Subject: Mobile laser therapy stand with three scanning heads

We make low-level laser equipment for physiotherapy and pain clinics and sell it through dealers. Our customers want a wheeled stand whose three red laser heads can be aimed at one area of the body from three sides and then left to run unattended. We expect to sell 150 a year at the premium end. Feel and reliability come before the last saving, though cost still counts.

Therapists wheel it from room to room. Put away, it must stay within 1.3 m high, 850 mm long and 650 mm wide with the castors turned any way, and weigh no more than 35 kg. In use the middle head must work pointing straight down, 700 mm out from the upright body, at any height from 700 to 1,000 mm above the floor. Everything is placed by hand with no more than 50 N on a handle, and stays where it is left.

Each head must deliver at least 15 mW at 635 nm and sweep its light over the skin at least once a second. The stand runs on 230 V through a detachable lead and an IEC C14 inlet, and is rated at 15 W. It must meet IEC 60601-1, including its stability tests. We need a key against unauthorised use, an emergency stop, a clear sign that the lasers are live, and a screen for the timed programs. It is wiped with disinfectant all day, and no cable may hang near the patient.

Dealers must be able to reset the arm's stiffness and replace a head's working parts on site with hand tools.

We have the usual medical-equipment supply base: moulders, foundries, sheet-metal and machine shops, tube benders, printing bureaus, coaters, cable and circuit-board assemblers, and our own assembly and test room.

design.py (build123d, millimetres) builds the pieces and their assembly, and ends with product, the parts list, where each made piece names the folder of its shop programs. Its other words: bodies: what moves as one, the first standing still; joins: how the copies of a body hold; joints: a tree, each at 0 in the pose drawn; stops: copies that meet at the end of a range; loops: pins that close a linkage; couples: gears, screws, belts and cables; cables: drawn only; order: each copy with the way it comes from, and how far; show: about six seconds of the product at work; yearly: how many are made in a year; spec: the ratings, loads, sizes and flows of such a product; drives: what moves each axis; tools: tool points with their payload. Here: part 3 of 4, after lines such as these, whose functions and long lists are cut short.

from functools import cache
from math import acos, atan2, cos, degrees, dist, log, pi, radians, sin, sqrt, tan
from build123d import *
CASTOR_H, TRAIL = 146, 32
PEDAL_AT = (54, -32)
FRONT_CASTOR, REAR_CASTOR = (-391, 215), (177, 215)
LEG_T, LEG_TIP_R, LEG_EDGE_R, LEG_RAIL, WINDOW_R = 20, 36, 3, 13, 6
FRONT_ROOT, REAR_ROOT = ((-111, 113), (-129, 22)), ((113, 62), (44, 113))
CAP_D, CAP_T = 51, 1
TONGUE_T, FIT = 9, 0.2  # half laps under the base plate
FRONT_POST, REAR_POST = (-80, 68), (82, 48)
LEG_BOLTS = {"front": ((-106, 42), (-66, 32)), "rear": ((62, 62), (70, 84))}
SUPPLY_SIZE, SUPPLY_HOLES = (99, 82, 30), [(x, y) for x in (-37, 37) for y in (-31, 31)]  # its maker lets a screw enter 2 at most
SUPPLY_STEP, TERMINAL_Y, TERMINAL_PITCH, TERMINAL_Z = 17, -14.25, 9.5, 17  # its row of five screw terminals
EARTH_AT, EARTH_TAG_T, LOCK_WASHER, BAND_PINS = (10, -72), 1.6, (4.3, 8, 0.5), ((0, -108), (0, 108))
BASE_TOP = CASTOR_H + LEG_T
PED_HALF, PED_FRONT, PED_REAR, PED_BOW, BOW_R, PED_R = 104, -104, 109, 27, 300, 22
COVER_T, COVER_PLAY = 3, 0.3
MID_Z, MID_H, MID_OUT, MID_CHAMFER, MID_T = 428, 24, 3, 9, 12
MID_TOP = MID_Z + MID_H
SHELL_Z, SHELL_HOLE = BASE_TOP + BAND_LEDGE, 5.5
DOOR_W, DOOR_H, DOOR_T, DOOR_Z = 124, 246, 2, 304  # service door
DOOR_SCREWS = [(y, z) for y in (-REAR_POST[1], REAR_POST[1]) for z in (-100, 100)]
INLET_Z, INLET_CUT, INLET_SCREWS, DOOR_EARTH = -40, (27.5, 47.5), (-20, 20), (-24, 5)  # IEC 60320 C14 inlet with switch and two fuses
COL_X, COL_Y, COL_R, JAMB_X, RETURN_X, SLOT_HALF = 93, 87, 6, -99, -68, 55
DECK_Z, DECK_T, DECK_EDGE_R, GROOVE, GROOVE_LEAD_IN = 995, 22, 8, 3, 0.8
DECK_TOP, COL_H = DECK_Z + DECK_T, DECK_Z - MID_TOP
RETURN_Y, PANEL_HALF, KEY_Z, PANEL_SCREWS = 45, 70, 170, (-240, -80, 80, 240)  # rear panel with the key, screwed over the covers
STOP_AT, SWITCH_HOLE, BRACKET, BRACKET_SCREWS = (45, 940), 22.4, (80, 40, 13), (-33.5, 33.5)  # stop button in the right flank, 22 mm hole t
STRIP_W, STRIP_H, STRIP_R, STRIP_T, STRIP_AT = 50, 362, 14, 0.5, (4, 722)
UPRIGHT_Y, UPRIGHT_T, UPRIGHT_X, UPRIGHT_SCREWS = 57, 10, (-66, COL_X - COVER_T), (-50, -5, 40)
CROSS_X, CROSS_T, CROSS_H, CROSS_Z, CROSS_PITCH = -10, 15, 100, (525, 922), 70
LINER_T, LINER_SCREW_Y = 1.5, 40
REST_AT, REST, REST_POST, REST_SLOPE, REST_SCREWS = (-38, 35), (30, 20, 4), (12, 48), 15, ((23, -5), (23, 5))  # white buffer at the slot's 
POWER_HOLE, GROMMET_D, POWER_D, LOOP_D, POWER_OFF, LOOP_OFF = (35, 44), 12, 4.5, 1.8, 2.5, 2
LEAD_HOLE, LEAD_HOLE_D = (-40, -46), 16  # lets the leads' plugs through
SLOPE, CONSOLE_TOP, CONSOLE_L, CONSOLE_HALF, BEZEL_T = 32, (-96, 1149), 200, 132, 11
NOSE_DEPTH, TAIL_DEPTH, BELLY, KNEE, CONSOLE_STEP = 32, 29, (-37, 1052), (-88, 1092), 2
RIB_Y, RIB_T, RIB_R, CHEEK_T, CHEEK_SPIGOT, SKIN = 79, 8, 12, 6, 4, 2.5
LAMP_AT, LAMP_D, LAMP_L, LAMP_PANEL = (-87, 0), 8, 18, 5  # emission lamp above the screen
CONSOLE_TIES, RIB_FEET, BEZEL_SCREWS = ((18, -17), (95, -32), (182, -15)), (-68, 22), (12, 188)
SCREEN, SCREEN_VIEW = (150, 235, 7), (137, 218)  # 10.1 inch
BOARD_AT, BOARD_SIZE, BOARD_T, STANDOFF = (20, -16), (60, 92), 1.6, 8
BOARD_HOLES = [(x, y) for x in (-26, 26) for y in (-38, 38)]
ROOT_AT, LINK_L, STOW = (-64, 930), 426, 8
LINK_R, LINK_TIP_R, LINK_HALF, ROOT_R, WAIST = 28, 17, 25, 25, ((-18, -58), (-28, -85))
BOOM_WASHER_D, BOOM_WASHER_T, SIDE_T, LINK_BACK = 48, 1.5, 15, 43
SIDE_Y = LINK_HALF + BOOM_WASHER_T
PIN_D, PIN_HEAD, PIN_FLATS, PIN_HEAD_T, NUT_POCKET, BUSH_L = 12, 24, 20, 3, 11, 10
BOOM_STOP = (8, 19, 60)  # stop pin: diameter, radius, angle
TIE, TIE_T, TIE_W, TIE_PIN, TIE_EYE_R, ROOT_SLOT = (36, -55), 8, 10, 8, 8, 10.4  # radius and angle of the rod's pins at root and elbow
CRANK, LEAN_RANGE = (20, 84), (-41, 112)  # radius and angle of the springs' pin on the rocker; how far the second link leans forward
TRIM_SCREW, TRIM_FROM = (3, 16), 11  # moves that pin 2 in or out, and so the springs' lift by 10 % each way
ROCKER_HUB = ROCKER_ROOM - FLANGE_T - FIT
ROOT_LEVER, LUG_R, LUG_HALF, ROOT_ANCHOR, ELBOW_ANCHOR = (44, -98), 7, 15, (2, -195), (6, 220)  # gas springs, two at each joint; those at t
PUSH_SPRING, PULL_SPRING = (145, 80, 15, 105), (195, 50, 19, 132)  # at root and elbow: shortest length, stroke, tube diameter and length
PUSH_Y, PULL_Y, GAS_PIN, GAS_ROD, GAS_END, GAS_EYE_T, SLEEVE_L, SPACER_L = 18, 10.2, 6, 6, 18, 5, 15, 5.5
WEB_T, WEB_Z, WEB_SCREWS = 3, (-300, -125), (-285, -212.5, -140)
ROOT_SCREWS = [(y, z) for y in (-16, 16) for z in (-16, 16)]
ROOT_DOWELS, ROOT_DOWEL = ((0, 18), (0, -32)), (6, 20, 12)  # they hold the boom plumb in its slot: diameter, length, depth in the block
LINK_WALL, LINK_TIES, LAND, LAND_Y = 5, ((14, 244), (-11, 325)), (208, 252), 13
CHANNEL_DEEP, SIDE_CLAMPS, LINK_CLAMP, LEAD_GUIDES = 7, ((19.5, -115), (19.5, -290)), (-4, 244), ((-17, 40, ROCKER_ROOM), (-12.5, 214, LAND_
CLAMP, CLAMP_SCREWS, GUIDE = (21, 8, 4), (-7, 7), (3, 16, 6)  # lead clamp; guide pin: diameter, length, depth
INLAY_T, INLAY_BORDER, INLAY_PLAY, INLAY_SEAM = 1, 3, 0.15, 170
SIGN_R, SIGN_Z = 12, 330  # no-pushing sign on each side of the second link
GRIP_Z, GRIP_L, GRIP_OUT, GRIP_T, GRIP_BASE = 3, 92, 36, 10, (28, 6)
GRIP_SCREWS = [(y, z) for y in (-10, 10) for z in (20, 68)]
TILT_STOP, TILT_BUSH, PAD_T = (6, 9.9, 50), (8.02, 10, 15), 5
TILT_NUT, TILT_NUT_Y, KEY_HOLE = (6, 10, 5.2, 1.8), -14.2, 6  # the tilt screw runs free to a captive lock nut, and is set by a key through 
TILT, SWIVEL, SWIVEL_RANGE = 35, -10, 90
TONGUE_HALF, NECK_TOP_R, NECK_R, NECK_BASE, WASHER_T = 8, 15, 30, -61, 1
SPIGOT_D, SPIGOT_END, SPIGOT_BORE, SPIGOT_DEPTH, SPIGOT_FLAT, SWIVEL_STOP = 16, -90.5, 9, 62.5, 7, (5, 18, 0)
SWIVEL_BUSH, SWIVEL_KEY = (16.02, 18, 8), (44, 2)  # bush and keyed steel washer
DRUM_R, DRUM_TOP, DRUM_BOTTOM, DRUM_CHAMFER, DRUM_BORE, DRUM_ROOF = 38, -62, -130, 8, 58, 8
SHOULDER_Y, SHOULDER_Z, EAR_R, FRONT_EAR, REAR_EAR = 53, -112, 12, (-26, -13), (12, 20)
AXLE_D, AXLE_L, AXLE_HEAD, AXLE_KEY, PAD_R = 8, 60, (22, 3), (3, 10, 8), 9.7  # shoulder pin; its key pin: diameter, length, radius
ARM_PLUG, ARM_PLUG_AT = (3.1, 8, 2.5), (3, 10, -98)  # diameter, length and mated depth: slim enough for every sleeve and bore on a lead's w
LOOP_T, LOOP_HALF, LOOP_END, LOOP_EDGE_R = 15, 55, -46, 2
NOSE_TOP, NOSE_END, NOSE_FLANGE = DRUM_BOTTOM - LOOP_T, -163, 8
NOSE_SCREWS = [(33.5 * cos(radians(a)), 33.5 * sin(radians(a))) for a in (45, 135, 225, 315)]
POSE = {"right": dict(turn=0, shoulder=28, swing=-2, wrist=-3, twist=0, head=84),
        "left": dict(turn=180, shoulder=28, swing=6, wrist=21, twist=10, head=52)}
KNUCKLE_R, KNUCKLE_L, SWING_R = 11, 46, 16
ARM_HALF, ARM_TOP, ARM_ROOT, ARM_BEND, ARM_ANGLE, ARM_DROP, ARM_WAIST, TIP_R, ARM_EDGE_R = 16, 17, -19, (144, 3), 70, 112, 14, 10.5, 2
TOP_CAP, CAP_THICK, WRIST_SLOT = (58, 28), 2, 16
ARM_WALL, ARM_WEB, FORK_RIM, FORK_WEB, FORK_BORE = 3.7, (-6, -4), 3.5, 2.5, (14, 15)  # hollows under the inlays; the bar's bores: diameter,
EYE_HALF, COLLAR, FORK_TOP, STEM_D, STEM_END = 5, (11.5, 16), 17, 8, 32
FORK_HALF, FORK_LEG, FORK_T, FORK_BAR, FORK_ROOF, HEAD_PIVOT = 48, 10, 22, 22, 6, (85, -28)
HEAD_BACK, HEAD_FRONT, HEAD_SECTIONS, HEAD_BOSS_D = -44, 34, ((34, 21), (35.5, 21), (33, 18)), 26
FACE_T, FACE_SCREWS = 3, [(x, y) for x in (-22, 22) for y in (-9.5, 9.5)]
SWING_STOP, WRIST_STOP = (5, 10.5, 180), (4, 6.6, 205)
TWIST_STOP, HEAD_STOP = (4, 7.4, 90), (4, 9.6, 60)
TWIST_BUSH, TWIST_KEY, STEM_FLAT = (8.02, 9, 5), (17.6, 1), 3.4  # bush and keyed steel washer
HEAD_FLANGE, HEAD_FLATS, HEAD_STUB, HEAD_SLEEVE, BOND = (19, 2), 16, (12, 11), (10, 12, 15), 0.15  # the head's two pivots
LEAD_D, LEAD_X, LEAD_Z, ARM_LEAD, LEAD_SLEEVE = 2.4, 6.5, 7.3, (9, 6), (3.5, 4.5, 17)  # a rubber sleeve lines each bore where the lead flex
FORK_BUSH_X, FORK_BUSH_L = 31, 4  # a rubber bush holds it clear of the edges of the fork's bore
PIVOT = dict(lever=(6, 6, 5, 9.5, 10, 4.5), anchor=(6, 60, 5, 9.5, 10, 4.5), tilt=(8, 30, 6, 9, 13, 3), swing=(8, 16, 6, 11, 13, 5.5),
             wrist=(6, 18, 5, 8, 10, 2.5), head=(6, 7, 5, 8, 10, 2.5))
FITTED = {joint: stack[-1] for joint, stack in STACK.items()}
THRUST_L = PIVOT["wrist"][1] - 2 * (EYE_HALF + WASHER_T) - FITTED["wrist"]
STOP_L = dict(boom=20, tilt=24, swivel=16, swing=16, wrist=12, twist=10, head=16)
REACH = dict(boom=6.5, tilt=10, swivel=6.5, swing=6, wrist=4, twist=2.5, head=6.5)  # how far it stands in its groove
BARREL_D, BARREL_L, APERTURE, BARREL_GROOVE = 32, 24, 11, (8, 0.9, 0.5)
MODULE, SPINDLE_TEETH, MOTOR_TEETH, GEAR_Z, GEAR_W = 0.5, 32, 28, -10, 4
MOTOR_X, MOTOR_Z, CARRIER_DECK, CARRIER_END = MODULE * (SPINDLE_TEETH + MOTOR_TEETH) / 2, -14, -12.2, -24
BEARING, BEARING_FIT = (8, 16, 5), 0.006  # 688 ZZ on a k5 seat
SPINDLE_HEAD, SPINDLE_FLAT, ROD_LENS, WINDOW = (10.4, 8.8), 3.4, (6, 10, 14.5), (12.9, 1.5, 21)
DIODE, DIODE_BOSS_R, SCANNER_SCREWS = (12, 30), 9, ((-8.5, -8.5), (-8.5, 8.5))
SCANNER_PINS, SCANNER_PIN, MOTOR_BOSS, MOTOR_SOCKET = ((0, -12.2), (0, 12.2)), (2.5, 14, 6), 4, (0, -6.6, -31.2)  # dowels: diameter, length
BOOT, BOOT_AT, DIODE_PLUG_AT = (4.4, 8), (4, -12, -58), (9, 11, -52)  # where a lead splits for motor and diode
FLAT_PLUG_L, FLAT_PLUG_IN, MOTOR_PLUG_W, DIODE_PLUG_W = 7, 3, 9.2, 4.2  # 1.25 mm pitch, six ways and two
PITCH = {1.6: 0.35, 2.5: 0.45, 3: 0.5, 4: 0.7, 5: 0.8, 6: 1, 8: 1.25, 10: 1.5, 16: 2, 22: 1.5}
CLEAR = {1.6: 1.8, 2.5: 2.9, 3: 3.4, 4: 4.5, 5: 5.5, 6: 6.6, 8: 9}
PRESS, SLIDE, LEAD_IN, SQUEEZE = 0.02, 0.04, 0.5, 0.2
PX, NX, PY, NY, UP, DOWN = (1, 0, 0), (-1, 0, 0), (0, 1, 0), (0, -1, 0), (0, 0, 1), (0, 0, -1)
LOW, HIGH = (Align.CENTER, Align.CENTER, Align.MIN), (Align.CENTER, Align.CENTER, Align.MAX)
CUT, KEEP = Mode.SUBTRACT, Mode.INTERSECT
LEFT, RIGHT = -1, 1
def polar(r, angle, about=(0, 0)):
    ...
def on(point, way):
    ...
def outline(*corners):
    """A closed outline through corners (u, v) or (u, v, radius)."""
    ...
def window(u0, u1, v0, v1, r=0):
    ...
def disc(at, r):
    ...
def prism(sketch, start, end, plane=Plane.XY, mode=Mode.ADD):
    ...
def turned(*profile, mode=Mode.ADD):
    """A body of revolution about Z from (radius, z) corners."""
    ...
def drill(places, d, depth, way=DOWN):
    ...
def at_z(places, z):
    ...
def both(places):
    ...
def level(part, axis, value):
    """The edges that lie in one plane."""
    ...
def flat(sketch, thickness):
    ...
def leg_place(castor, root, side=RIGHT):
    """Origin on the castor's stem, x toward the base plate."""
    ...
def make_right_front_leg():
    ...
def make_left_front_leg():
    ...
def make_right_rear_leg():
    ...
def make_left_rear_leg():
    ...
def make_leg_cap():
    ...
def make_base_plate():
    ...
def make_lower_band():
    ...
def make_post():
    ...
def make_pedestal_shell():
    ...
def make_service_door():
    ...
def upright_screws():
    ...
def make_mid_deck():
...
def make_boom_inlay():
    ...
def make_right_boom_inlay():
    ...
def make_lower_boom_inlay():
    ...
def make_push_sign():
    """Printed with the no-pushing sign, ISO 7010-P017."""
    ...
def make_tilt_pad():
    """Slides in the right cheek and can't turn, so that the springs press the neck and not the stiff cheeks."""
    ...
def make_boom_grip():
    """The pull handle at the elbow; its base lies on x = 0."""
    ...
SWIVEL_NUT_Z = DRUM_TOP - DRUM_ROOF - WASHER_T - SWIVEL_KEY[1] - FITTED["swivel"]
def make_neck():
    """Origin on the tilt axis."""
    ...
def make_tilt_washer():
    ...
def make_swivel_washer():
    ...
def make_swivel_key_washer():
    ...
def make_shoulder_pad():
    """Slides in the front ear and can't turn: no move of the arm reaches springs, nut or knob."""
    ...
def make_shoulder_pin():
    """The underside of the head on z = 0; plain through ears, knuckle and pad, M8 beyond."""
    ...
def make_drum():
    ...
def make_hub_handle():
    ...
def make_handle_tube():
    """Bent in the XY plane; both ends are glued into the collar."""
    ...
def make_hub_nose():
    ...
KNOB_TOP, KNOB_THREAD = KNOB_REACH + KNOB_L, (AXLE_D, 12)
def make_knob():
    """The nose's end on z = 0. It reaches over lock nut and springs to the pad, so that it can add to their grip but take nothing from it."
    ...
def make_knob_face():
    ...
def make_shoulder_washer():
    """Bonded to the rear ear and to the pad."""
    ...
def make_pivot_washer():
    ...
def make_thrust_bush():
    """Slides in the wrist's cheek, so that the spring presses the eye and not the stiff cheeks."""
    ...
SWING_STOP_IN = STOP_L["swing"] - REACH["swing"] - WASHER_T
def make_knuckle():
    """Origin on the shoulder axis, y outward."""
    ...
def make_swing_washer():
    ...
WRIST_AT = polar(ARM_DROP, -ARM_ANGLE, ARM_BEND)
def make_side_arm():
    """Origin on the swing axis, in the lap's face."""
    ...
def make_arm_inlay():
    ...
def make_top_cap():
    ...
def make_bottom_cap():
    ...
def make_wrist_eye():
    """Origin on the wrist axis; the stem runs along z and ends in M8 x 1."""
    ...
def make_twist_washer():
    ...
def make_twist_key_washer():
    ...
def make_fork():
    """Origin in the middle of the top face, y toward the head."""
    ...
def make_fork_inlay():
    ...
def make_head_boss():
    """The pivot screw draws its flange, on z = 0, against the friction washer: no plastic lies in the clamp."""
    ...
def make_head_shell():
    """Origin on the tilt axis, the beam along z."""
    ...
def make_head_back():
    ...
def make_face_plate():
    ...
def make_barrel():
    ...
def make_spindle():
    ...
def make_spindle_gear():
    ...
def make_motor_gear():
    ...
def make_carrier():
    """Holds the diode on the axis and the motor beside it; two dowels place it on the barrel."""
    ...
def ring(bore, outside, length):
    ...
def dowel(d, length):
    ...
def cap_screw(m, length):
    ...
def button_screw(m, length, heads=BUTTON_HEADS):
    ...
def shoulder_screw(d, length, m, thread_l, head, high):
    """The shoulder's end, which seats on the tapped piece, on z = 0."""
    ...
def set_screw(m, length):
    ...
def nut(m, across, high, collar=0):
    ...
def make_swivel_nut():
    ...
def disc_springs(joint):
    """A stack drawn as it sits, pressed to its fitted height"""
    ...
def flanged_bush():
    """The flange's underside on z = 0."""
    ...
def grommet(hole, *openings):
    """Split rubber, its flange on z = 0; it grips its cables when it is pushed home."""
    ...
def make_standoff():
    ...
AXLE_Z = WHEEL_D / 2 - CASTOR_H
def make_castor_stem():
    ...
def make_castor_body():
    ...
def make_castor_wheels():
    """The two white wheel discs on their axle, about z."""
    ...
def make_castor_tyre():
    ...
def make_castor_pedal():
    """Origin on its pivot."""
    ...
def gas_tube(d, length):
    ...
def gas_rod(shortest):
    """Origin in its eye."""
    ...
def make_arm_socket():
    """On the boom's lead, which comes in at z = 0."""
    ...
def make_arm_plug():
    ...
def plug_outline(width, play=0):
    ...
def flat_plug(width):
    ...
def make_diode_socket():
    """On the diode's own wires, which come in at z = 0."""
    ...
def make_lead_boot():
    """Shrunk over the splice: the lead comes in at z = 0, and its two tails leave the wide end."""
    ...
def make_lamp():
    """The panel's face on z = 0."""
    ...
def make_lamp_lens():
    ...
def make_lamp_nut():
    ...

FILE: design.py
def make_gearmotor():
    """N20 gearmotor with a keyed six-way socket on its encoder board: its face on z = 0."""
    with BuildPart() as motor:
        Box(12, 10, 1.5, align=HIGH)
        prism(window(-6, 6, -5, 5), -9, -8)
        for corner in ((4.9, -3.9), (-4.9, 3.9)):
            prism(disc(corner, 1), -8, -1.5)
        prism(disc((-1.8, -1.8), 2.9), -8, -5)
        Cylinder(MOTOR_BOSS / 2, 0.8, align=LOW)
        drill([(0, 0, 0.8)], 3.06, 2.3)
        drill([(-4.5, 0, 0), (4.5, 0, 0)], 1.6, 1.5)
        prism(disc((0, 0), 6) & window(-7, 7, -5, 5), -24, -9)
        prism(disc((0, 0), 2.5), -29, -24)
        prism(window(-6, 6, -8.4, 5), -27, -26)
        x, y, z = MOTOR_SOCKET
        prism(window(x - 5.2, x + 5.2, y - 2, y + 2), z, -27)
        prism(Pos(x, y) * plug_outline(MOTOR_PLUG_W, 0.05), z, z + FLAT_PLUG_IN, mode=CUT)
        prism(disc((0, 0), 3.8), -32, -29)
    return motor.part


def make_motor_shaft():
    with BuildPart() as shaft:
        prism(disc((0, 0), 1.5), -4.5, 10)
        prism(window(-2, 2, 1, 2), 1, 10, mode=CUT)
        prism(disc((0, 0), 3.5), -4.5, -1.7)
    return shaft.part


def make_diode():
    with BuildPart() as diode:
        Cylinder(DIODE[0] / 2, DIODE[1], align=HIGH)
        drill([(0, 0, 0)], 4, 2)
    return diode.part


def terminal(k):
    """Live, neutral, earth, minus, plus."""
    return (SUPPLY_SIZE[0] - SUPPLY_STEP) / 2, TERMINAL_Y + TERMINAL_PITCH * (k - 2)


def terminal_row(back):
    end, half = SUPPLY_SIZE[0] / 2, (5 * TERMINAL_PITCH + 1.5) / 2
    return window(end - SUPPLY_STEP, end - back, TERMINAL_Y - half, TERMINAL_Y + half)


def make_supply():
    length, width, high = SUPPLY_SIZE
    with BuildPart() as supply:
        Box(length, width, 1.5, align=LOW)
        prism(window(-length / 2, length / 2 - SUPPLY_STEP, -width / 2, width / 2), 0, high)
        prism(terminal_row(2), 0, TERMINAL_Z)
        for k in range(5):
            prism(disc(terminal(k), 3.3), TERMINAL_Z, TERMINAL_Z + 2.5)
        with Locations((-SUPPLY_STEP / 2, 0, high)), GridLocations(10, 10, 6, 6):
            Cylinder(2.5, 2, mode=CUT)
        drill(at_z(SUPPLY_HOLES, 0), 3, 2, UP)
    return supply.part


def make_terminal_cover():
    """Clips on the supply's case; the wires pass under its front lip."""
    top = SUPPLY_SIZE[2] - 0.5
    with BuildPart() as cover:
        prism(terminal_row(0), top - 7, top)
        prism(terminal_row(1.2), top - 7, top - 1.2, mode=CUT)
    return cover.part


def make_inlet():
    with BuildPart() as inlet:
        prism(window(-15.5, 15.5, -25.75, 25.75, 2) + window(-25, 25, -6, 6, 5), 0, 3)
        prism(window(-13.5, 13.5, -23.5, 23.5, 2), -24, 0)
        prism(outline((-12, -21.5), (12, -21.5), (12, -10.5), (7, -5.5), (-7, -5.5), (-12, -10.5)), -14, 3, mode=CUT)
        for x, y in ((-7, -15.5), (7, -15.5), (0, -11.5)):
            prism(window(x - 1, x + 1, y - 2, y + 2), -14, 0)
            prism(window(x - 0.4, x + 0.4, y - 2.4, y + 2.4), -32, -24)
        prism(window(-10, 10, 8, 20, 1), 3, 6.5)
        prism(window(-11, 11, -3.5, 4), 3, 4)
        drill([(x, 0, 3) for x in INLET_SCREWS], CLEAR[3], 3)
    return inlet.part


def make_key_switch():
    with BuildPart() as head:
        Cylinder(15, 9, align=LOW)
        chamfer(level(head, "Z", 9), 1.5)
        Cylinder(11, 16, align=HIGH)
        prism(window(-1.5, 1.5, 10.3, 12.7), -1.6, 0)
        drill([(0, 0, 9)], 19.3, 7)
        drill([(0, 0, -2)], 16, 14)
        prism(window(-2, 2, -12, 12), -16, -13, mode=CUT)
    return head.part


def make_key_nut():
    with BuildPart() as ring_nut:
        prism(disc((0, 0), 14.3) - disc((0, 0), 11) - [disc(polar(14.6, 30 * k), 1.2) for k in range(12)], -7, -2)
    return ring_nut.part


def make_key():
    with BuildPart() as lock:
        prism(disc((0, 0), 9.5), 2, 10.5)
        chamfer(level(lock, "Z", 10.5), 0.6)
        prism(window(-4, 4, 9, 30) + window(-12, 12, 22, 42, 7) - disc((0, 37), 2.5), -1, 1, Plane.YZ)
    return lock.part


def make_key_contacts():
    with BuildPart() as block:
        prism(window(-15, 15, -17, 17), -20, -12)
        drill([(0, 0, -12)], 22, 4)
        prism(window(-2, 2, -12, 12), -16, -13)  # latching rib
        prism(window(-4.9, 4.9, -20, 20), -45, -20)
        for y in (-15, 15):
            drill([(0, y, -45)], 6.6, 4, UP)
            prism(disc((0, y), 2.9), -43, -41)
            prism(window(-2.5, 2.5, y - 0.4, y + 0.4), -43, -42.4, mode=CUT)
        with Locations((0, -20, -37), (0, 20, -37)):
            Box(5, 8, 4, mode=CUT)
    return block.part


def make_stop_switch():
    with BuildPart() as body:
        Cylinder(14.75, 11, align=LOW)
        fillet(level(body, "Z", 11), 1.2)
        Cylinder(11, 13, align=HIGH)
        drill([(0, 0, 11)], 18.34, 6)
    return body.part


def make_stop_button():
    with BuildPart() as button:
        turned((0, 10.2), (9.02, 10.2), (9.02, 20), (20, 20, 1.5), (20, 39, 9.5), (0, 39))
        with BuildSketch(Plane.XY.offset(39)):
            for a in (0, 120, 240):
                SlotArc(CenterArc((0, 0), 7.6, a, 60), 1.4)
                with Locations(Pos(*polar(7.6, a)) * Rot(0, 0, a + 30)):
                    RegularPolygon(2.8, 3)
        extrude(amount=-0.7, mode=CUT)
    return button.part


def make_stop_nut():
    with BuildPart() as ring_nut:
        prism(disc((0, 0), 14.5) - disc((0, 0), 11) - [disc(polar(14.5, 30 * k), 1.45) for k in range(12)], -8, -2)
    return ring_nut.part


def make_stop_contacts():
    with BuildPart() as block:
        prism(window(-14.75, 14.75, -14.75, 14.75, 2), -19, -13)
        prism(window(-4.85, 4.85, -19, 19), -47, -19)
        with Locations((0, -19, -39), (0, 19, -39)):
            Box(4.5, 12, 4.5, mode=CUT)
        for y in (-14, 14):
            drill([(0, y, -47)], 6.5, 3, UP)
            prism(disc((0, y), 2.75), -46, -43.6)
            prism(window(-2.75, 2.75, y - 0.5, y + 0.5), -46.8, -45.2, mode=CUT)
    return block.part


def make_earth_tag():
    with BuildPart() as lug:
        prism(disc((0, 0), 4) + window(0, 4.1, -4, 4) - disc((0, 0), 2.15), 0, EARTH_TAG_T)
        with BuildSketch(Plane.YZ.offset(4)), Locations((0, EARTH_TAG_T / 2)):
            RectangleRounded(8, EARTH_TAG_T, 0.32)
        with BuildSketch(Plane.YZ.offset(7)), Locations((0, 2.1)):
            RectangleRounded(4.2, 4.2, 2.08)
        loft()
        prism(disc((0, 2.1), 2.1) - disc((0, 2.1), 1.3), 7, 14, Plane.YZ)
        drill([(8.3, 0, 4.2)], 1.6, 2.1)
    return lug.part

def make_touchscreen():
    with BuildPart() as screen:
        prism(screen_outline(), 0, SCREEN[2])
        Box(90, 140, 12, align=HIGH)
    return screen.part


# ================================================================ where the links stand
def point(place, x=0, y=0, z=0):
    return tuple((place * Pos(x, y, z)).position)


def heading(place, x, y, z):
    return tuple(Vector(point(place, x, y, z)) - place.position)


def aimed(start, end):
    """For a gas spring: x toward the other pin, z along both pins."""
    return Plane(start, x_dir=Vector(end) - Vector(start), z_dir=PY).location


ROOT = Pos(ROOT_AT[0], 0, ROOT_AT[1])
ELBOW = ROOT * Pos(0, 0, -LINK_L)
LINK = ELBOW * Rot(0, -STOW, 0)
LINK_TIP = LINK * Pos(0, 0, LINK_L)
NECK = Pos(LINK_TIP.position) * Rot(0, TILT, 0)
HUB = NECK * Rot(0, 0, SWIVEL)
SHOULDERS = [HUB * Rot(0, 0, p["turn"]) * Pos(0, SHOULDER_Y, SHOULDER_Z) for p in POSE.values()]
KNUCKLES = [s * Rot(-p["shoulder"], 0, 0) for s, p in zip(SHOULDERS, POSE.values())]
LAPS = [k * Pos(0, KNUCKLE_L, KNUCKLE_R) for k in KNUCKLES]
ARMS = [lap * Pos(0, 0, WASHER_T) * Rot(0, 0, p["swing"]) for lap, p in zip(LAPS, POSE.values())]
TIPS = [a * Pos(0, *WRIST_AT) * Rot(-ARM_ANGLE, 0, 0) for a in ARMS]
WRISTS = [t * Rot(-p["wrist"], 0, 0) for t, p in zip(TIPS, POSE.values())]
FORKS = [w * Pos(0, FORK_TOP, 0) * Rot(0, p["twist"], 0) for w, p in zip(WRISTS, POSE.values())]
PIVOTS = [f * Pos(0, *HEAD_PIVOT) for f in FORKS]
HEADS = [f * Rot(-90 - p["head"], 0, 0) for f, p in zip(PIVOTS, POSE.values())]
SCANNERS = [h * Pos(0, 0, HEAD_FRONT + FACE_T) * Rot(0, 0, 180) for h in HEADS] + [HUB * Pos(0, 0, NOSE_END) * Rot(180, 0, 0)]
MOTORS = [s * Pos(MOTOR_X, 0, MOTOR_Z) * Rot(0, 0, 90) for s in SCANNERS]
MESH = Rot(0, 0, 180 / MOTOR_TEETH)
STEMS = [Pos(x, y, CASTOR_H) for x, y in both([FRONT_CASTOR, REAR_CASTOR])]
CASTORS = [s * Rot(0, 0, a) for s, a in zip(STEMS, (3, 0, 36, 60))]
AXLES = [c * Pos(TRAIL, 0, AXLE_Z) * Rot(90, 0, 0) for c in CASTORS]
PEDALS = [c * Pos(PEDAL_AT[0], 0, PEDAL_AT[1]) for c in CASTORS]
DOOR = Pos(PED_REAR, 0, DOOR_Z) * Plane.YZ.location
DOOR_TAG = DOOR * Pos(*DOOR_EARTH) * Rot(180, 0, 0) * Rot(0, 0, 90)
PANEL = Pos(COL_X, 0, MID_TOP + COL_H / 2) * Plane.YZ.location
KEY, STOP = PANEL * Pos(0, KEY_Z, COVER_T), Pos(STOP_AT[0], COL_Y, STOP_AT[1]) * Rot(-90, 0, 0)
BEZEL = Pos(sloped(CONSOLE_L / 2)[0], 0, sloped(CONSOLE_L / 2)[1]) * Rot(0, SLOPE, 0)
BOARD = Pos(*BOARD_AT, DECK_TOP + STANDOFF)
GRIP = LINK * grip_place()
LAMP = BEZEL * Pos(*LAMP_AT, BEZEL_T)
SIDES = (LEFT, RIGHT)
TIE_TOP, TIE_FOOT = (joint * Pos(TIE_AT[0], 0, TIE_AT[1]) for joint in (ROOT, ELBOW))
PUSH_PINS = [(point(ROOT, LEVER_AT[0], s * PUSH_Y, LEVER_AT[1]), point(ROOT, ROOT_ANCHOR[0], s * PUSH_Y, ROOT_ANCHOR[1])) for s in SIDES]
PULL_PINS = [(point(LINK, ELBOW_ANCHOR[0], s * PULL_Y, ELBOW_ANCHOR[1]), point(ELBOW, CRANK_AT[0], s * PULL_Y, CRANK_AT[1])) for s in SIDES]
CLAMPS = [ROOT * Pos(x, -SIDE_Y - CHANNEL_DEEP, z) * Rot(-90, 0, 0) for x, z in SIDE_CLAMPS] + [LINK * Pos(LINK_CLAMP[0], -LAND_Y, LINK_CLAMP[1]) * Rot(-90, 0, 0)]
EYES = [w * Rot(-90, 0, 0) for w in WRISTS]
PAIR_L, FLAT_PLUG_OUT = 2 * ARM_PLUG[1] - ARM_PLUG[2], FLAT_PLUG_L - FLAT_PLUG_IN
BOOTS = [s * on(BOOT_AT, PX) for s in SCANNERS]
ARM_SOCKETS = [HUB * Rot(0, 0, p["turn"]) * Pos(ARM_PLUG_AT) * Rot(-90, 0, 0) for p in POSE.values()] + [BOOTS[2] * Pos(0, 0, -PAIR_L - 4)]
MOTOR_PLUGS = [m * Pos(MOTOR_SOCKET) * Pos(0, 0, -FLAT_PLUG_OUT) for m in MOTORS]
DIODE_PLUGS = [s * Pos(DIODE_PLUG_AT) * Plane.ZY.location for s in SCANNERS]
SLEEVES = ((ARMS, (ARM_LEAD[0], 8, ARM_LEAD[1])), (KNUCKLES, (LEAD_X, -7.5, LEAD_Z)), (WRISTS, (0, STEM_END + 1 - LEAD_SLEEVE[2], 0)))


def across(place, y, angle=0):
    """For what lies in the boom's plane at y: its z points to -y, its x at the angle."""
    return place * Pos(0, y, 0) * Plane.XZ.location * Rot(0, 0, angle)


def along_x(place, x, angle=0):
    """For what lies in the arms' plane at x: its z points to +x, its x at the angle."""
    return place * Pos(x, 0, 0) * Plane.YZ.location * Rot(0, 0, angle)


if __name__ == "__main__":
    outer_y, inner_x = SIDE_Y + SIDE_T, FORK_HALF - FORK_LEG
    nut_seats = [place * on((0, outer_y - NUT_POCKET + FITTED[joint], 0), PY) for place, joint in ((ROOT, "boom"), (ELBOW, "elbow"))]
    pad_back, spigot_seat = -KNUCKLE_R - WASHER_T - PAD_T, DRUM_TOP - DRUM_ROOF - WASHER_T
    stem_seat, tilt_seat = FORK_TOP + FORK_ROOF + WASHER_T, TONGUE_HALF + WASHER_T + PAD_T
    axles = [HUB * Pos(0, -s * SHOULDER_Y, SHOULDER_Z) * Rot(90 * s + 90, 0, 0) for s in SIDES]

    def copies(piece, places):
        return [place * piece for place in places]

    assembly = Compound(children=[
        Pos(0, 0, CASTOR_H) * make_base_plate(),  # Base plate-1
        Pos(0, 0, CASTOR_H) * leg_place(FRONT_CASTOR, FRONT_ROOT, LEFT) * make_left_front_leg(),  # Left front leg-1
        Pos(0, 0, CASTOR_H) * leg_place(FRONT_CASTOR, FRONT_ROOT) * make_right_front_leg(),  # Right front leg-1
        Pos(0, 0, CASTOR_H) * leg_place(REAR_CASTOR, REAR_ROOT, LEFT) * make_left_rear_leg(),  # Left rear leg-1
        Pos(0, 0, CASTOR_H) * leg_place(REAR_CASTOR, REAR_ROOT) * make_right_rear_leg(),  # Right rear leg-1
        *copies(make_leg_cap(), [s * Pos(0, 0, LEG_T - CAP_T) for s in STEMS]),  # Leg cap
        *copies(button_screw(8, 20), [on(p, DOWN) for p in at_z(both(LEG_BOLTS["front"] + LEG_BOLTS["rear"]), CASTOR_H)]),  # Leg screw
        *copies(make_castor_stem(), STEMS),  # Castor stem
        *copies(make_castor_body(), CASTORS),  # Castor body
        *copies(make_castor_wheels(), AXLES),  # Castor wheels
        *copies(make_castor_tyre(), [a * Rot(turn, 0, 0) for a in AXLES for turn in (0, 180)]),  # Castor tyre
        *copies(make_castor_pedal(), PEDALS),  # Castor pedal
        *copies(make_post(), [Pos(x, y, BASE_TOP) * Rot(0, 0, 180 * (x < 0)) for x, y in both([FRONT_POST, REAR_POST])]),  # Post
        *copies(button_screw(8, 35), [on(p, DOWN) for p in at_z(both([FRONT_POST, REAR_POST]), CASTOR_H)]),  # Post foot screw
        *copies(button_screw(8, 25), [on(p, UP) for p in at_z(both([FRONT_POST, REAR_POST]), MID_TOP)]),  # Post head screw
        Pos(0, 0, BASE_TOP) * make_supply(),  # Power supply-1
        Pos(0, 0, BASE_TOP) * make_terminal_cover(),  # Terminal cover-1
        *copies(cap_screw(3, 12), [on(p, DOWN) for p in at_z(SUPPLY_HOLES, BASE_TOP - 10.5)]),  # Supply screw
        *copies(make_earth_tag(), [Pos(*EARTH_AT, BASE_TOP), DOOR_TAG]),  # Earth tag
        *copies(ring(*LOCK_WASHER), [p * Pos(0, 0, EARTH_TAG_T) for p in (Pos(*EARTH_AT, BASE_TOP), DOOR_TAG)]),  # Earth lock washer
        Pos(*EARTH_AT, BASE_TOP + EARTH_TAG_T + LOCK_WASHER[2]) * cap_screw(4, 10),  # Earth screw-1
        *copies(dowel(4, 12), [Pos(*p, BASE_TOP - 8) for p in BAND_PINS]),  # Band pin
        Pos(0, 0, BASE_TOP) * make_lower_band(),  # Lower band-1
        Pos(0, 0, SHELL_Z) * make_pedestal_shell(),  # Pedestal shell-1
        DOOR * make_service_door(),  # Service door-1
        *copies(button_screw(4, 12), [DOOR * Pos(*p, DOOR_T) for p in DOOR_SCREWS]),  # Door screw
        DOOR * Pos(*DOOR_EARTH, DOOR_T) * button_screw(4, 10),  # Earth stud-1
        DOOR_TAG * Pos(0, 0, EARTH_TAG_T + LOCK_WASHER[2]) * nut(4, 7, 3.2),  # Earth nut-1
        DOOR * Pos(0, INLET_Z, DOOR_T) * make_inlet(),  # Mains inlet-1
        *copies(button_screw(3, 10), [DOOR * Pos(y, INLET_Z, DOOR_T + 3) for y in INLET_SCREWS]),  # Inlet screw
        *copies(nut(3, 5.5, 2.4, 1.6), [DOOR * on((y, INLET_Z, 0), DOWN) for y in INLET_SCREWS]),  # Inlet nut
        Pos(0, 0, MID_Z) * make_mid_deck(),  # Mid deck-1
        Pos(POWER_HOLE[0], 0, MID_TOP) * grommet(GROMMET_D, disc((0, 0), POWER_D / 2)),  # Mid grommet-1
        Pos(*REST_AT, MID_TOP) * make_boom_rest(),  # Boom rest-1
        *copies(button_screw(4, 12), [Pos(*REST_AT, MID_TOP) * Pos(*p, REST[2]) for p in REST_SCREWS]),  # Rest screw
        *copies(make_upright(), [Pos(0, s * (UPRIGHT_Y + UPRIGHT_T / 2), MID_TOP) for s in SIDES]),  # Upright
        *copies(cap_screw(5, 25), [on(p, DOWN) for p in at_z(upright_screws(), MID_TOP - MID_T)] + [on(p, UP) for p in at_z(upright_screws(), DECK_TOP - 10)]),  # Upright screw
        *copies(make_cross_plate(), [Pos(CROSS_X, 0, z) for z in CROSS_Z]),  # Cross plate
        *copies(cap_screw(6, 20), [on((x, s * (UPRIGHT_Y + UPRIGHT_T), MID_TOP + z), (0, s, 0)) for s in SIDES for x, z in cross_screws()]),  # Cross screw
        Pos(CROSS_X + CROSS_T, 0, MID_TOP + COL_H / 2) * Plane.YZ.location * make_slot_liner(),  # Slot liner-1
        *copies(button_screw(4, 10), [on((CROSS_X + CROSS_T + LINER_T, s * LINER_SCREW_Y, z), PX) for s in SIDES for z in CROSS_Z]),  # Liner screw
        STOP * Pos(0, 0, -COVER_T) * make_stop_bracket(),  # Stop bracket-1
        *copies(cap_screw(4, 20), [STOP * Pos(x, 0, -COVER_T - BRACKET_SINK) for x in BRACKET_SCREWS]),  # Bracket screw
        Pos(0, 0, MID_TOP + COL_H / 2) * Rot(180, 0, 0) * make_column_cover(),  # Column cover-1
        Pos(0, 0, MID_TOP + COL_H / 2) * make_switch_cover(),  # Switch cover-1
        *copies(make_side_strip(), [Pos(STRIP_AT[0], s * COL_Y, STRIP_AT[1]) * Rot(-90 * s, 0, 0) for s in SIDES]),  # Side strip
        PANEL * make_rear_panel(),  # Rear panel-1
        *copies(button_screw(4, 16), [PANEL * Pos(*p, COVER_T) for p in panel_screws()]),  # Panel screw
        KEY * make_key_switch(),  # Key switch-1
        KEY * Pos(0, 0, 2 - COVER_T) * make_key_nut(),  # Key nut-1
        KEY * make_key_contacts(),  # Key contacts-1
        KEY * Rot(0, 0, 45) * make_key(),  # Key-1
        STOP * make_stop_switch(),  # Stop switch-1
        STOP * Pos(0, 0, 2 - 2 * COVER_T) * make_stop_nut(),  # Stop nut-1
        STOP * make_stop_contacts(),  # Stop contacts-1
        STOP * make_stop_button(),  # Stop button-1
        Pos(0, 0, DECK_Z) * make_top_deck(),  # Top deck-1
        Pos(*POWER_HOLE, DECK_TOP) * grommet(GROMMET_D, disc((0, POWER_OFF), POWER_D / 2), *[disc((s * LOOP_OFF, -POWER_OFF), LOOP_D / 2) for s in SIDES]),  # Power grommet-1
        Pos(*LEAD_HOLE, DECK_TOP) * grommet(LEAD_HOLE_D, window(-1.5 * LEAD_D - 0.1, 1.5 * LEAD_D + 0.1, -LEAD_D / 2, LEAD_D / 2, 1.1)),  # Lead grommet-1
        make_left_rib(),  # Left rib-1
        make_right_rib(),  # Right rib-1
        *copies(cap_screw(4, 20), [on(p, DOWN) for p in at_z(both([(x, RIB_Y + RIB_T / 2) for x in RIB_FEET]), DECK_Z + 10)]),  # Rib screw
        across(Pos(), RIB_Y + GROOVE - COVER_PLAY) * make_console_apron(),  # Console apron-1
        BEZEL * Pos(CONSOLE_L / 2 - CONSOLE_STEP - COVER_T, 0, 0) * Rot(0, 90, 0) * make_console_heel(),  # Console heel-1
        make_left_wing(),  # Left wing-1
        make_right_wing(),  # Right wing-1
        make_left_cheek(),  # Left cheek-1
        make_right_cheek(),  # Right cheek-1
        *copies(cap_screw(4, 45), [on(p, (0, -s, 0)) for s in SIDES for p in console_ties(s * (RIB_Y + GROOVE))]),  # Console screw
        *copies(make_standoff(), [Pos(*p, DECK_TOP) for p in board_holes()]),  # Standoff
        BOARD * make_driver_board(),  # Driver board-1
        *copies(button_screw(3, 6), [BOARD * Pos(*p, BOARD_T) for p in BOARD_HOLES]),  # Board screw
        BEZEL * make_touchscreen(),  # Touchscreen-1
        BEZEL * Pos(0, 0, SCREEN[2]) * make_screen_gasket(),  # Screen gasket-1
        BEZEL * make_bezel(),  # Bezel-1
        LAMP * make_lamp(),  # Emission lamp-1
        LAMP * make_lamp_lens(),  # Lamp lens-1
        LAMP * Pos(0, 0, 2 - LAMP_PANEL) * make_lamp_nut(),  # Lamp nut-1
        *copies(button_screw(4, 12), [BEZEL * Pos(*p, BEZEL_T - 5) for p in bezel_screws()]),  # Bezel screw
        ROOT * make_root_block(),  # Root block-1
        *copies(cap_screw(6, 20), [ROOT * on((CROSS_X + CROSS_T - 6.5 - ROOT_AT[0], y, z), PX) for y, z in ROOT_SCREWS]),  # Root screw
        *copies(dowel(*ROOT_DOWEL[:2]), [on((CROSS_X - ROOT_DOWEL[2], y, ROOT_AT[1] + z), PX) for y, z in ROOT_DOWELS]),  # Root dowel
        TIE_TOP * on((0, -LUG_HALF, 0), PY) * dowel(TIE_PIN, 2 * LUG_HALF),  # Root anchor pin-1
        across(TIE_TOP, TIE_T / 2) * make_tie_rod(),  # Tie rod-1
        *copies(ring(TIE_PIN + 0.04, TIE_PIN + 2, TIE_T), [across(end, TIE_T / 2) for end in (TIE_TOP, TIE_FOOT)]),  # Tie bush
        ELBOW * make_rocker(),  # Rocker-1
        TIE_FOOT * on((0, -7, 0), PY) * dowel(TIE_PIN, 14),  # Rocker pin-1
        *copies(flanged_bush(), [ELBOW * on((0, s * ROCKER_HUB, 0), (0, s, 0)) for s in SIDES]),  # Rocker bush
        across(ELBOW, 0, CRANK[1]) * Pos(CRANK[0], 0, 0) * make_crank_pin(),  # Crank pin-1
        across(ELBOW, 0, CRANK[1]) * on((TRIM_FROM + TRIM_SCREW[1], 0, 0), PX) * cap_screw(*TRIM_SCREW),  # Trim screw-1
        ROOT * make_left_link_side(),  # Left link side-1
        ROOT * make_right_link_side(),  # Right link side-1
        along_x(ROOT, LINK_BACK) * make_link_web(),  # Link web-1
        *copies(button_screw(4, 10), [ROOT * on((LINK_BACK + WEB_T, s * (SIDE_Y + 6), z), PX) for s in SIDES for z in WEB_SCREWS]),  # Web screw
        *copies(ring(PIN_D + 0.02, PIN_D + 2, BUSH_L), [j * on((0, s * LINK_HALF, 0), (0, -s, 0)) for j in (ROOT, ELBOW) for s in SIDES]),  # Boom bush
        *copies(make_boom_washer(), [across(j, y, BOOM_STOP[2]) for j in (ROOT, ELBOW) for y in (-LINK_HALF, SIDE_Y)]),  # Boom washer
        *copies(dowel(BOOM_STOP[0], STOP_L["boom"]), [across(j, y, BOOM_STOP[2]) * Pos(BOOM_STOP[1], 0, 0) for j in (ROOT, ELBOW) for y in (REACH["boom"] - LINK_HALF, SIDE_Y + BOOM_STOP_IN)]),  # Boom stop pin
        *copies(make_boom_pin(), [j * Pos(0, PIN_HEAD_T - outer_y, 0) * Rot(-90, 0, 0) for j in (ROOT, ELBOW)]),  # Boom pin
        ROOT * on((0, outer_y - NUT_POCKET, 0), PY) * disc_springs("boom"),  # Boom disc spring-1
        ELBOW * on((0, outer_y - NUT_POCKET, 0), PY) * disc_springs("elbow"),  # Elbow disc spring-1
        *copies(ring(10.5, 20, 2), nut_seats),  # Boom nut washer
        *copies(nut(10, 16, 8.4, 3), [s * Pos(0, 0, 2) for s in nut_seats]),  # Boom nut
        *copies(shoulder_screw(*PIVOT["lever"]), [ROOT * on((LEVER_AT[0], s * LUG_HALF, LEVER_AT[1]), (0, s, 0)) for s in SIDES]),  # Lever screw
        ROOT * on((ROOT_ANCHOR[0], SIDE_Y, ROOT_ANCHOR[1]), NY) * shoulder_screw(*PIVOT["anchor"]),  # Anchor screw-1
        LINK * on((ELBOW_ANCHOR[0], -20, ELBOW_ANCHOR[1]), PY) * dowel(GAS_PIN, 40),  # Anchor pin-1
        *copies(make_anchor_sleeve(), [ROOT * on((ROOT_ANCHOR[0], s * FIT, ROOT_ANCHOR[1]), (0, s, 0)) for s in SIDES] + [LINK * on((ELBOW_ANCHOR[0], -SLEEVE_L / 2, ELBOW_ANCHOR[1]), PY)]),  # Anchor sleeve
        *copies(make_anchor_spacer(), [ROOT * on((ROOT_ANCHOR[0], s * (SIDE_Y - FIT), ROOT_ANCHOR[1]), (0, -s, 0)) for s in SIDES]),  # Anchor spacer
        *copies(gas_tube(*PUSH_SPRING[2:]), [aimed(*pins) for pins in PUSH_PINS]),  # Root spring tube
        *copies(gas_rod(PUSH_SPRING[0]), [aimed(*pins) * Pos(dist(*pins), 0, 0) for pins in PUSH_PINS]),  # Root spring rod
        *copies(gas_tube(*PULL_SPRING[2:]), [aimed(*pins) for pins in PULL_PINS]),  # Elbow spring tube
        *copies(gas_rod(PULL_SPRING[0]), [aimed(*pins) * Pos(dist(*pins), 0, 0) for pins in PULL_PINS]),  # Elbow spring rod
        LINK * make_left_link_half(),  # Left link half-1
        LINK * make_right_link_half(),  # Right link half-1
        *copies(dowel(*GUIDE[:2]), [LINK * on((x, -y - GUIDE[2], z), PY) for x, z, y in LEAD_GUIDES]),  # Lead guide
        *copies(make_lead_clamp(), CLAMPS),  # Lead clamp
        *copies(button_screw(3, 8), [c * Pos(x, 0, CLAMP[2]) for c in CLAMPS for x in CLAMP_SCREWS]),  # Clamp screw
        *copies(cap_screw(4, 25), [LINK * on((x, 10 - LINK_HALF, z), NY) for x, z in LINK_TIES]),  # Link screw
        across(LINK, INLAY_T - LINK_HALF) * make_boom_inlay(),  # Boom inlay-1
        across(LINK, LINK_HALF) * make_right_boom_inlay(),  # Right boom inlay-1
        *copies(make_lower_boom_inlay(), [across(LINK, y) for y in (INLAY_T - LINK_HALF, LINK_HALF)]),  # Lower boom inlay
        *copies(make_push_sign(), [across(LINK, y) * Pos(0, SIGN_Z, 0) for y in (-LINK_HALF, LINK_HALF + STRIP_T)]),  # Push sign
        GRIP * make_boom_grip(),  # Boom grip-1
        *copies(button_screw(4, 12), [GRIP * on((-GRIP_BASE[1], y, z), NX) for y, z in GRIP_SCREWS]),  # Grip screw
        NECK * make_neck(),  # Neck-1
        NECK * on((0, -7.5, 0), PY) * ring(*TILT_BUSH),  # Tilt bush-1
        *copies(make_tilt_washer(), [across(LINK_TIP, y, TILT_STOP[2]) for y in (-TONGUE_HALF, TONGUE_HALF + WASHER_T)]),  # Tilt washer
        across(LINK_TIP, REACH["tilt"] - TONGUE_HALF, TILT_STOP[2]) * Pos(TILT_STOP[1], 0, 0) * dowel(TILT_STOP[0], STOP_L["tilt"]),  # Tilt stop pin-1
        across(LINK_TIP, tilt_seat) * make_tilt_pad(),  # Tilt pad-1
        LINK_TIP * on((0, tilt_seat, 0), PY) * disc_springs("tilt"),  # Tilt disc spring-1
        LINK_TIP * on((0, tilt_seat + FITTED["tilt"] - PIVOT["tilt"][1], 0), PY) * shoulder_screw(*PIVOT["tilt"]),  # Tilt screw-1
        across(LINK_TIP, TILT_NUT_Y, TILT_STOP[2] + 90) * nut(*TILT_NUT),  # Tilt nut-1
        HUB * make_drum(),  # Drum-1
        HUB * Pos(0, 0, DRUM_TOP - DRUM_ROOF) * ring(*SWIVEL_BUSH),  # Swivel bush-1
        *copies(make_swivel_washer(), [HUB * Pos(0, 0, z) for z in (DRUM_TOP, DRUM_TOP - DRUM_ROOF - WASHER_T)]),  # Swivel washer
        HUB * Pos(SWIVEL_STOP[1], 0, NECK_BASE + REACH["swivel"] - STOP_L["swivel"]) * dowel(SWIVEL_STOP[0], STOP_L["swivel"]),  # Swivel stop pin-1
        NECK * Pos(0, 0, spigot_seat - SWIVEL_KEY[1]) * make_swivel_key_washer(),  # Swivel key washer-1
        NECK * on((0, 0, spigot_seat - SWIVEL_KEY[1]), DOWN) * disc_springs("swivel"),  # Swivel disc spring-1
        NECK * on((0, 0, SWIVEL_NUT_Z), DOWN) * make_swivel_nut(),  # Swivel nut-1
        *copies(make_arm_socket(), ARM_SOCKETS),  # Arm socket
        *copies(make_arm_plug(), [s * Pos(0, 0, PAIR_L - ARM_PLUG[1]) for s in ARM_SOCKETS]),  # Arm plug
        HUB * Pos(0, 0, NOSE_TOP) * make_hub_handle(),  # Hub handle-1
        HUB * Pos(0, 0, NOSE_TOP + LOOP_T / 2) * make_handle_tube(),  # Handle tube-1
        HUB * make_hub_nose(),  # Hub nose-1
        *copies(cap_screw(3, 25), [HUB * on(p, DOWN) for p in at_z(NOSE_SCREWS, NOSE_TOP - NOSE_FLANGE + 3.2)]),  # Nose screw
        *copies(make_shoulder_pin(), [along_x(a, REAR_EAR[1], 180) * Rot(180, 0, 0) for a in axles]),  # Shoulder pin
        *copies(dowel(*AXLE_KEY[:2]), [a * on((REAR_EAR[1] + AXLE_HEAD[1], -AXLE_KEY[2], 0), NX) for a in axles]),  # Shoulder key pin
        *copies(make_shoulder_washer(), [along_x(a, x) for a in axles for x in (KNUCKLE_R, -KNUCKLE_R - WASHER_T)]),  # Shoulder washer
        *copies(make_shoulder_pad(), [along_x(a, pad_back) for a in axles]),  # Shoulder pad
        *copies(disc_springs("shoulder"), [a * on((pad_back, 0, 0), NX) for a in axles]),  # Shoulder disc spring
        *copies(nut(AXLE_D, 13, 6.8, 2.4), [a * on((pad_back - FITTED["shoulder"], 0, 0), NX) for a in axles]),  # Shoulder nut
        *copies(make_knob(), [a * on((pad_back, 0, 0), NX) for a in axles]),  # Knob
        *copies(make_knob_face(), [a * on((pad_back - KNOB_TOP + INLAY_T, 0, 0), NX) for a in axles]),  # Knob face
        *copies(make_knuckle(), KNUCKLES),  # Knuckle
        *copies(make_swing_washer(), LAPS),  # Swing washer
        *copies(dowel(SWING_STOP[0], STOP_L["swing"]), [lap * Pos(*polar(*SWING_STOP[1:]), -SWING_STOP_IN) for lap in LAPS]),  # Swing stop pin
        *copies(make_bottom_cap(), [lap * Pos(0, 0, -2 * KNUCKLE_R - CAP_THICK) for lap in LAPS]),  # Bottom cap
        *copies(make_side_arm(), ARMS),  # Side arm
        *copies(ring(LEAD_SLEEVE[0], LEAD_SLEEVE[1] + SQUEEZE, LEAD_SLEEVE[2]), [place * on(p, PY) for places, p in SLEEVES for place in places]),  # Lead sleeve
        *copies(disc_springs("swing"), [a * on((0, 0, FITTED["swing"] - PIVOT["swing"][1]), DOWN) for a in ARMS]),  # Swing disc spring
        *copies(shoulder_screw(*PIVOT["swing"]), [a * Rot(180, 0, 0) for a in ARMS]),  # Swing screw
        *copies(make_top_cap(), [a * Pos(0, 0, ARM_TOP) for a in ARMS]),  # Top cap
        *copies(make_arm_inlay(), [along_x(a, x) for a in ARMS for x in (-ARM_HALF, ARM_HALF - INLAY_T)]),  # Arm inlay

        *copies(make_pivot_washer(), [along_x(t, x, WRIST_STOP[2]) for t in TIPS for x in (-EYE_HALF - WASHER_T, EYE_HALF)]),  # Wrist washer
        *copies(dowel(WRIST_STOP[0], STOP_L["wrist"]), [along_x(t, REACH["wrist"] - STOP_L["wrist"] - EYE_HALF, WRIST_STOP[2]) * Pos(WRIST_STOP[1], 0, 0) for t in TIPS]),  # Wrist stop pin
        *copies(make_thrust_bush(), [along_x(t, EYE_HALF + WASHER_T) for t in TIPS]),  # Thrust bush
        *copies(disc_springs("wrist"), [along_x(t, EYE_HALF + WASHER_T + THRUST_L) for t in TIPS]),  # Wrist disc spring
        *copies(shoulder_screw(*PIVOT["wrist"]), [along_x(t, -EYE_HALF - WASHER_T) for t in TIPS]),  # Wrist screw
        *copies(make_wrist_eye(), EYES),  # Wrist eye
        *copies(make_twist_washer(), [across(f, y, -TWIST_STOP[2]) for f in FORKS for y in (0, FORK_ROOF + WASHER_T)]),  # Twist washer
        *copies(dowel(TWIST_STOP[0], STOP_L["twist"]), [f * on((0, -WASHER_T - REACH["twist"], -TWIST_STOP[1]), PY) for f in FORKS]),  # Twist stop pin
        *copies(ring(*TWIST_BUSH), [f * on((0, (FORK_ROOF - TWIST_BUSH[2]) / 2, 0), PY) for f in FORKS]),  # Twist bush
        *copies(make_twist_key_washer(), [eye * Pos(0, 0, stem_seat) for eye in EYES]),  # Twist key washer
        *copies(disc_springs("twist"), [eye * Pos(0, 0, stem_seat + TWIST_KEY[1]) for eye in EYES]),  # Twist disc spring
        *copies(nut(STEM_D, 13, 4), [eye * Pos(0, 0, stem_seat + TWIST_KEY[1] + FITTED["twist"]) for eye in EYES]),  # Twist nut
        *copies(make_fork(), FORKS),  # Fork
        *copies(ring(LEAD_SLEEVE[0], FORK_BORE[0] + SQUEEZE, FORK_BUSH_L), [f * on((FORK_BUSH_X, FORK_BAR / 2, 0), PX) for f in FORKS]),  # Fork bush
        *copies(make_fork_inlay(), [along_x(f, x) for f in FORKS for x in (-FORK_HALF, FORK_HALF - INLAY_T)]),  # Fork inlay
        *copies(ring(*HEAD_SLEEVE), [along_x(p, FORK_HALF - 4.5 - HEAD_SLEEVE[2]) for p in PIVOTS]),  # Head sleeve
        *copies(dowel(HEAD_STOP[0], STOP_L["head"]), [along_x(p, inner_x - WASHER_T - REACH["head"], HEAD_STOP[2]) * Pos(HEAD_STOP[1], 0, 0) for p in PIVOTS]),  # Head stop pin
        *copies(make_pivot_washer(), [along_x(p, -inner_x) for p in PIVOTS]),  # Head washer
        *copies(disc_springs("head"), [p * on((WASHER_T - inner_x - PIVOT["head"][1] + FITTED["head"], 0, 0), NX) for p in PIVOTS]),  # Head disc spring
        *copies(shoulder_screw(*PIVOT["head"]), [p * on((WASHER_T - inner_x, 0, 0), NX) for p in PIVOTS]),  # Head screw
        *copies(make_head_shell(), HEADS),  # Head shell
        *copies(make_head_boss(), [along_x(h, WASHER_T - inner_x) for h in HEADS]),  # Head boss
        *copies(make_head_back(), [h * Pos(0, 0, HEAD_BACK - STRIP_T) for h in HEADS]),  # Head back
        *copies(make_face_plate(), [s * Pos(0, 0, -FACE_T) for s in SCANNERS[:2]]),  # Face plate
        *copies(button_screw(2.2, 9.5, {2.2: (4.2, 1.8, 1.5)}), [h * Pos(*p, HEAD_FRONT + FACE_T) for h in HEADS for p in FACE_SCREWS]),  # Face screw
        *copies(make_barrel(), SCANNERS),  # Barrel
        *copies(set_screw(3, 4), [s * on((0.3 - BARREL_D / 2, 0, ROD_LENS[2]), NX) for s in SCANNERS]),  # Barrel screw
        *copies(dowel(*SCANNER_PIN[:2]), [s * on((*p, SCANNER_PIN[2]), DOWN) for s in SCANNERS for p in SCANNER_PINS]),  # Scanner pin
        *copies(flat(disc((0, 0), WINDOW[0] / 2), WINDOW[1]), [s * Pos(0, 0, WINDOW[2] - WINDOW[1]) for s in SCANNERS]),  # Window
        *copies(ring(10.7, BEARING[1], BEARING[2]), [s * Pos(0, 0, z) for s in SCANNERS for z in (0, BEARING[2])]),  # Bearing outer ring
        *copies(ring(BEARING[0], 10.6, BEARING[2]), [s * Pos(0, 0, z) for s in SCANNERS for z in (0, BEARING[2])]),  # Bearing inner ring
        *copies(make_spindle(), SCANNERS),  # Spindle
        *copies(dowel(*ROD_LENS[:2]), [s * on((0, -ROD_LENS[1] / 2, ROD_LENS[2]), PY) for s in SCANNERS]),  # Rod lens
        *copies(make_spindle_gear(), SCANNERS),  # Spindle gear
        *copies(make_carrier(), SCANNERS),  # Carrier
        *copies(cap_screw(2.5, 20), [s * on(p, DOWN) for s in SCANNERS for p in at_z(SCANNER_SCREWS, MOTOR_Z)]),  # Carrier screw
        *copies(make_diode(), [s * Pos(0, 0, CARRIER_DECK) for s in SCANNERS]),  # Laser diode
        *copies(set_screw(3, 3), [s * on((-DIODE[0] / 2 - 3, 0, (CARRIER_END + MOTOR_Z) / 2), NX) for s in SCANNERS]),  # Diode screw
        *copies(make_gearmotor(), MOTORS),  # Gearmotor
        *copies(make_motor_shaft(), [m * MESH for m in MOTORS]),  # Motor shaft
        *copies(make_motor_gear(), [m * MESH * Pos(0, 0, GEAR_Z - MOTOR_Z) for m in MOTORS]),  # Motor gear
        *copies(cap_screw(1.6, 3), [m * Pos(x, 0, CARRIER_DECK - MOTOR_Z) for m in MOTORS for x in (-4.5, 4.5)]),  # Motor screw
        *copies(make_lead_boot(), BOOTS),  # Lead boot
        *copies(flat_plug(MOTOR_PLUG_W), MOTOR_PLUGS),  # Motor plug
        *copies(flat_plug(DIODE_PLUG_W), DIODE_PLUGS),  # Diode plug
        *copies(make_diode_socket(), [p * Pos(0, 0, FLAT_PLUG_OUT + FLAT_PLUG_L) * Rot(0, 180, 0) for p in DIODE_PLUGS]),  # Diode socket
    ])


def named(name, *numbers):
    return [f"{name}-{n}" for n in numbers]


WHITE, PALE, GREY, DARK, BLACK, SLATE = "#efedeb paint", "#c9ced3 paint", "#a4a9ad paint", "#62666a paint", "#1c1b1c paint", "#5a6880 plastic"
ALUMINIUM = "aluminium 6061-T6"
# No paint lies in a joint. What a friction washer rubs on or a pivot turns in (root block, link halves, neck, knuckle, side arm, wrist eye, fork) is hard anodised
# 25 microns, and the running fits have room for its growth. The black pieces of the joints stay so; the white ones are then powder coated with all friction faces,
# bores, pad openings, stop grooves and threads masked. Press seats and threads are plugged for both coats.
MADE = {
    (ALUMINIUM, WHITE): ["Left front leg", "Right front leg", "Left rear leg", "Right rear leg", "Root block", "Left link side", "Right link side", "Link web", "Rocker",
                         "Left link half", "Right link half", "Drum", "Knuckle", "Side arm", "Fork", "Service door", "Rear panel", "Face plate"],
    (ALUMINIUM, DARK): ["Base plate"],
    (ALUMINIUM, GREY): ["Mid deck", "Top deck"],
    (ALUMINIUM, PALE): ["Left rib", "Right rib", "Left cheek", "Right cheek"],
    (ALUMINIUM, BLACK): ["Upright", "Cross plate", "Slot liner", "Boom grip", "Hub nose", "Handle tube"],
    (ALUMINIUM, "black anodised"): ["Neck", "Knob", "Wrist eye"],
    (ALUMINIUM, "aluminium"): ["Post", "Barrel", "Carrier", "Stop bracket"],
    ("stainless steel 303", "stainless steel"): ["Boom pin", "Crank pin", "Shoulder pin", "Motor gear"],
    ("stainless steel 304", "stainless steel"): ["Tie rod", "Swivel key washer", "Twist key washer"],
    ("brass C360", "brass"): ["Spindle", "Spindle gear", "Thrust bush", "Head boss", "Tilt pad", "Shoulder pad"],
    ("ABS", "white plastic"): ["Push sign"],
    ("acetal (POM)", "white plastic"): ["Anchor sleeve", "Anchor spacer", "Boom rest"],
    ("phenolic laminate", "#2a2420 plastic"): ["Boom washer", "Tilt washer", "Swivel washer", "Shoulder washer", "Swing washer", "Wrist washer", "Twist washer", "Head washer"],
    ("ABS V0", "#efedeb plastic"): ["Pedestal shell", "Column cover", "Switch cover"],
    ("ABS", "#a4a9ad plastic"): ["Lower band"],
    ("ABS", "#2e2a2b plastic"): ["Bezel", "Top cap", "Bottom cap", "Head back"],
    ("ABS", SLATE): ["Leg cap", "Arm inlay", "Fork inlay", "Knob face"],
    ("ABS", "#425d76 plastic"): ["Side strip", "Boom inlay", "Right boom inlay", "Lower boom inlay"],
    ("ABS V0", "#3a3437 plastic"): ["Console apron", "Console heel"],
    ("PA12", "#3a3437 plastic"): ["Left wing", "Right wing"],
    ("PA12", "#1c1b1c plastic"): ["Head shell", "Lead clamp", "Hub handle"],
    ("foam", "black rubber"): ["Screen gasket"],
    ("FR4", "green plastic"): ["Driver board"],
}
SHARED = {"Wrist washer": "Pivot washer", "Head washer": "Pivot washer"}
STANDARD = {
    "ISO7380 M8x20": ["Leg screw"], "ISO7380 M8x35": ["Post foot screw"], "ISO7380 M8x25": ["Post head screw"], "ISO7380 M4x16": ["Panel screw"],
    "ISO7380 M4x12": ["Door screw", "Bezel screw", "Grip screw", "Rest screw"], "ISO7380 M4x10": ["Liner screw", "Web screw", "Earth stud"],
    "ISO7380 M3x10": ["Inlet screw"], "ISO7380 M3x8": ["Clamp screw"], "ISO7380 M3x6": ["Board screw"],
    "ISO4762 M6x20": ["Cross screw", "Root screw"], "ISO4762 M5x25": ["Upright screw"],
    "ISO4762 M4x45": ["Console screw"], "ISO4762 M4x25": ["Link screw"], "ISO4762 M4x20": ["Rib screw", "Bracket screw"], "ISO4762 M4x10": ["Earth screw"],
    "ISO4762 M3x25": ["Nose screw"], "ISO4762 M3x16": ["Trim screw"], "ISO4762 M3x12": ["Supply screw"], "ISO4762 M2.5x20": ["Carrier screw"], "ISO4762 M1.6x3": ["Motor screw"],
    "ISO4026 M3x3": ["Diode screw"], "ISO4026 M3x4": ["Barrel screw"], "TAPPING 2.2x9.5": ["Face screw"],
    "ISO10511 M3": ["Inlet nut"], "ISO4032 M4": ["Earth nut"], "ISO7040 M6": ["Tilt nut"], "ISO7040 M8": ["Shoulder nut"], "ISO7040 M10": ["Boom nut"], "ISO4035 M8x1": ["Twist nut"],
    "ISO7089 M10": ["Boom nut washer"],
    "ISO2338 4x12": ["Band pin"], "ISO2338 3x16": ["Lead guide"], "ISO2338 3x10": ["Shoulder key pin"], "ISO2338 2.5x14": ["Scanner pin"],
    "BEARING 688": ["Bearing outer ring", "Bearing inner ring"],
}


def unit(name, material, finish, grams, **more):
    return {"bought": name, "material": material, "finish": finish, "grams": grams, **more}


def thread(male, d, start, end, pitch=None):
    return {"male": male, "d": d, "pitch": pitch or PITCH[d], "from": start, "to": end}


def spring_unit(outside, bore, t, high, nested, sets, fitted):
    """The force is that of DIN 2092."""
    ratio, cone, free = outside / bore, high - t, sets * (high + (nested - 1) * t)
    shape, s = ((ratio - 1) / ratio) ** 2 / ((ratio + 1) / (ratio - 1) - 2 / log(ratio)) / pi, (free - fitted) / sets
    force = nested * 905500 * t * s * ((cone - s) * (cone - s / 2) + t * t) / shape / outside ** 2
    return unit(f"stack of {nested * sets} greased Belleville washers {outside} x {bore} x {t}, {sets} sets in series, free height {free:.2f}, pressed {free - fitted:.2f} to {round(force, -1):.0f} N",
                "spring steel", "blackened steel", round(0.00617 * (outside ** 2 - bore ** 2) * t * nested * sets, 1))


def pivot_unit(d, length, m, thread_l, head, high):
    name = f"shoulder screw {d} x {length}, M{m}, ISO 7379, 12.9" if high > d / 2 else f"low-head shoulder screw {d} x {length}, M{m} x {thread_l}, 12.9"
    return unit(name, "alloy steel 12.9", "blackened steel", round(0.00617 * (d * d * length + 0.7 * m * m * thread_l + 0.85 * head * head * high), 1), threads=[thread(True, m, (0, 0, -2), (0, 0, -thread_l))])


def wrapped_bush(bore, outside, length):
    return unit(f"wrapped composite bush {bore:.0f} x {outside} x {length}", "mild steel strip with sintered bronze and PTFE lining", "tin", round(0.006 * (outside ** 2 - bore ** 2) * length, 1))


def hardened_pin(d, length):
    return unit(f"hardened dowel pin {d} m6 x {length}, steel, ISO 8734", "hardened steel, 60 HRC", "steel", round(0.00617 * d * d * length, 1))


STOPS = dict(boom=BOOM_STOP, tilt=TILT_STOP, swivel=SWIVEL_STOP, swing=SWING_STOP, wrist=WRIST_STOP, twist=TWIST_STOP, head=HEAD_STOP)
CASTOR = "twin-wheel medical castor 125, M16 stem, antistatic, pedal lock, 135 kg"
GAS_SPRING = "gas spring with eyes 6/15, stroke 80, length 225, 230 N run out, 290 N pushed home"
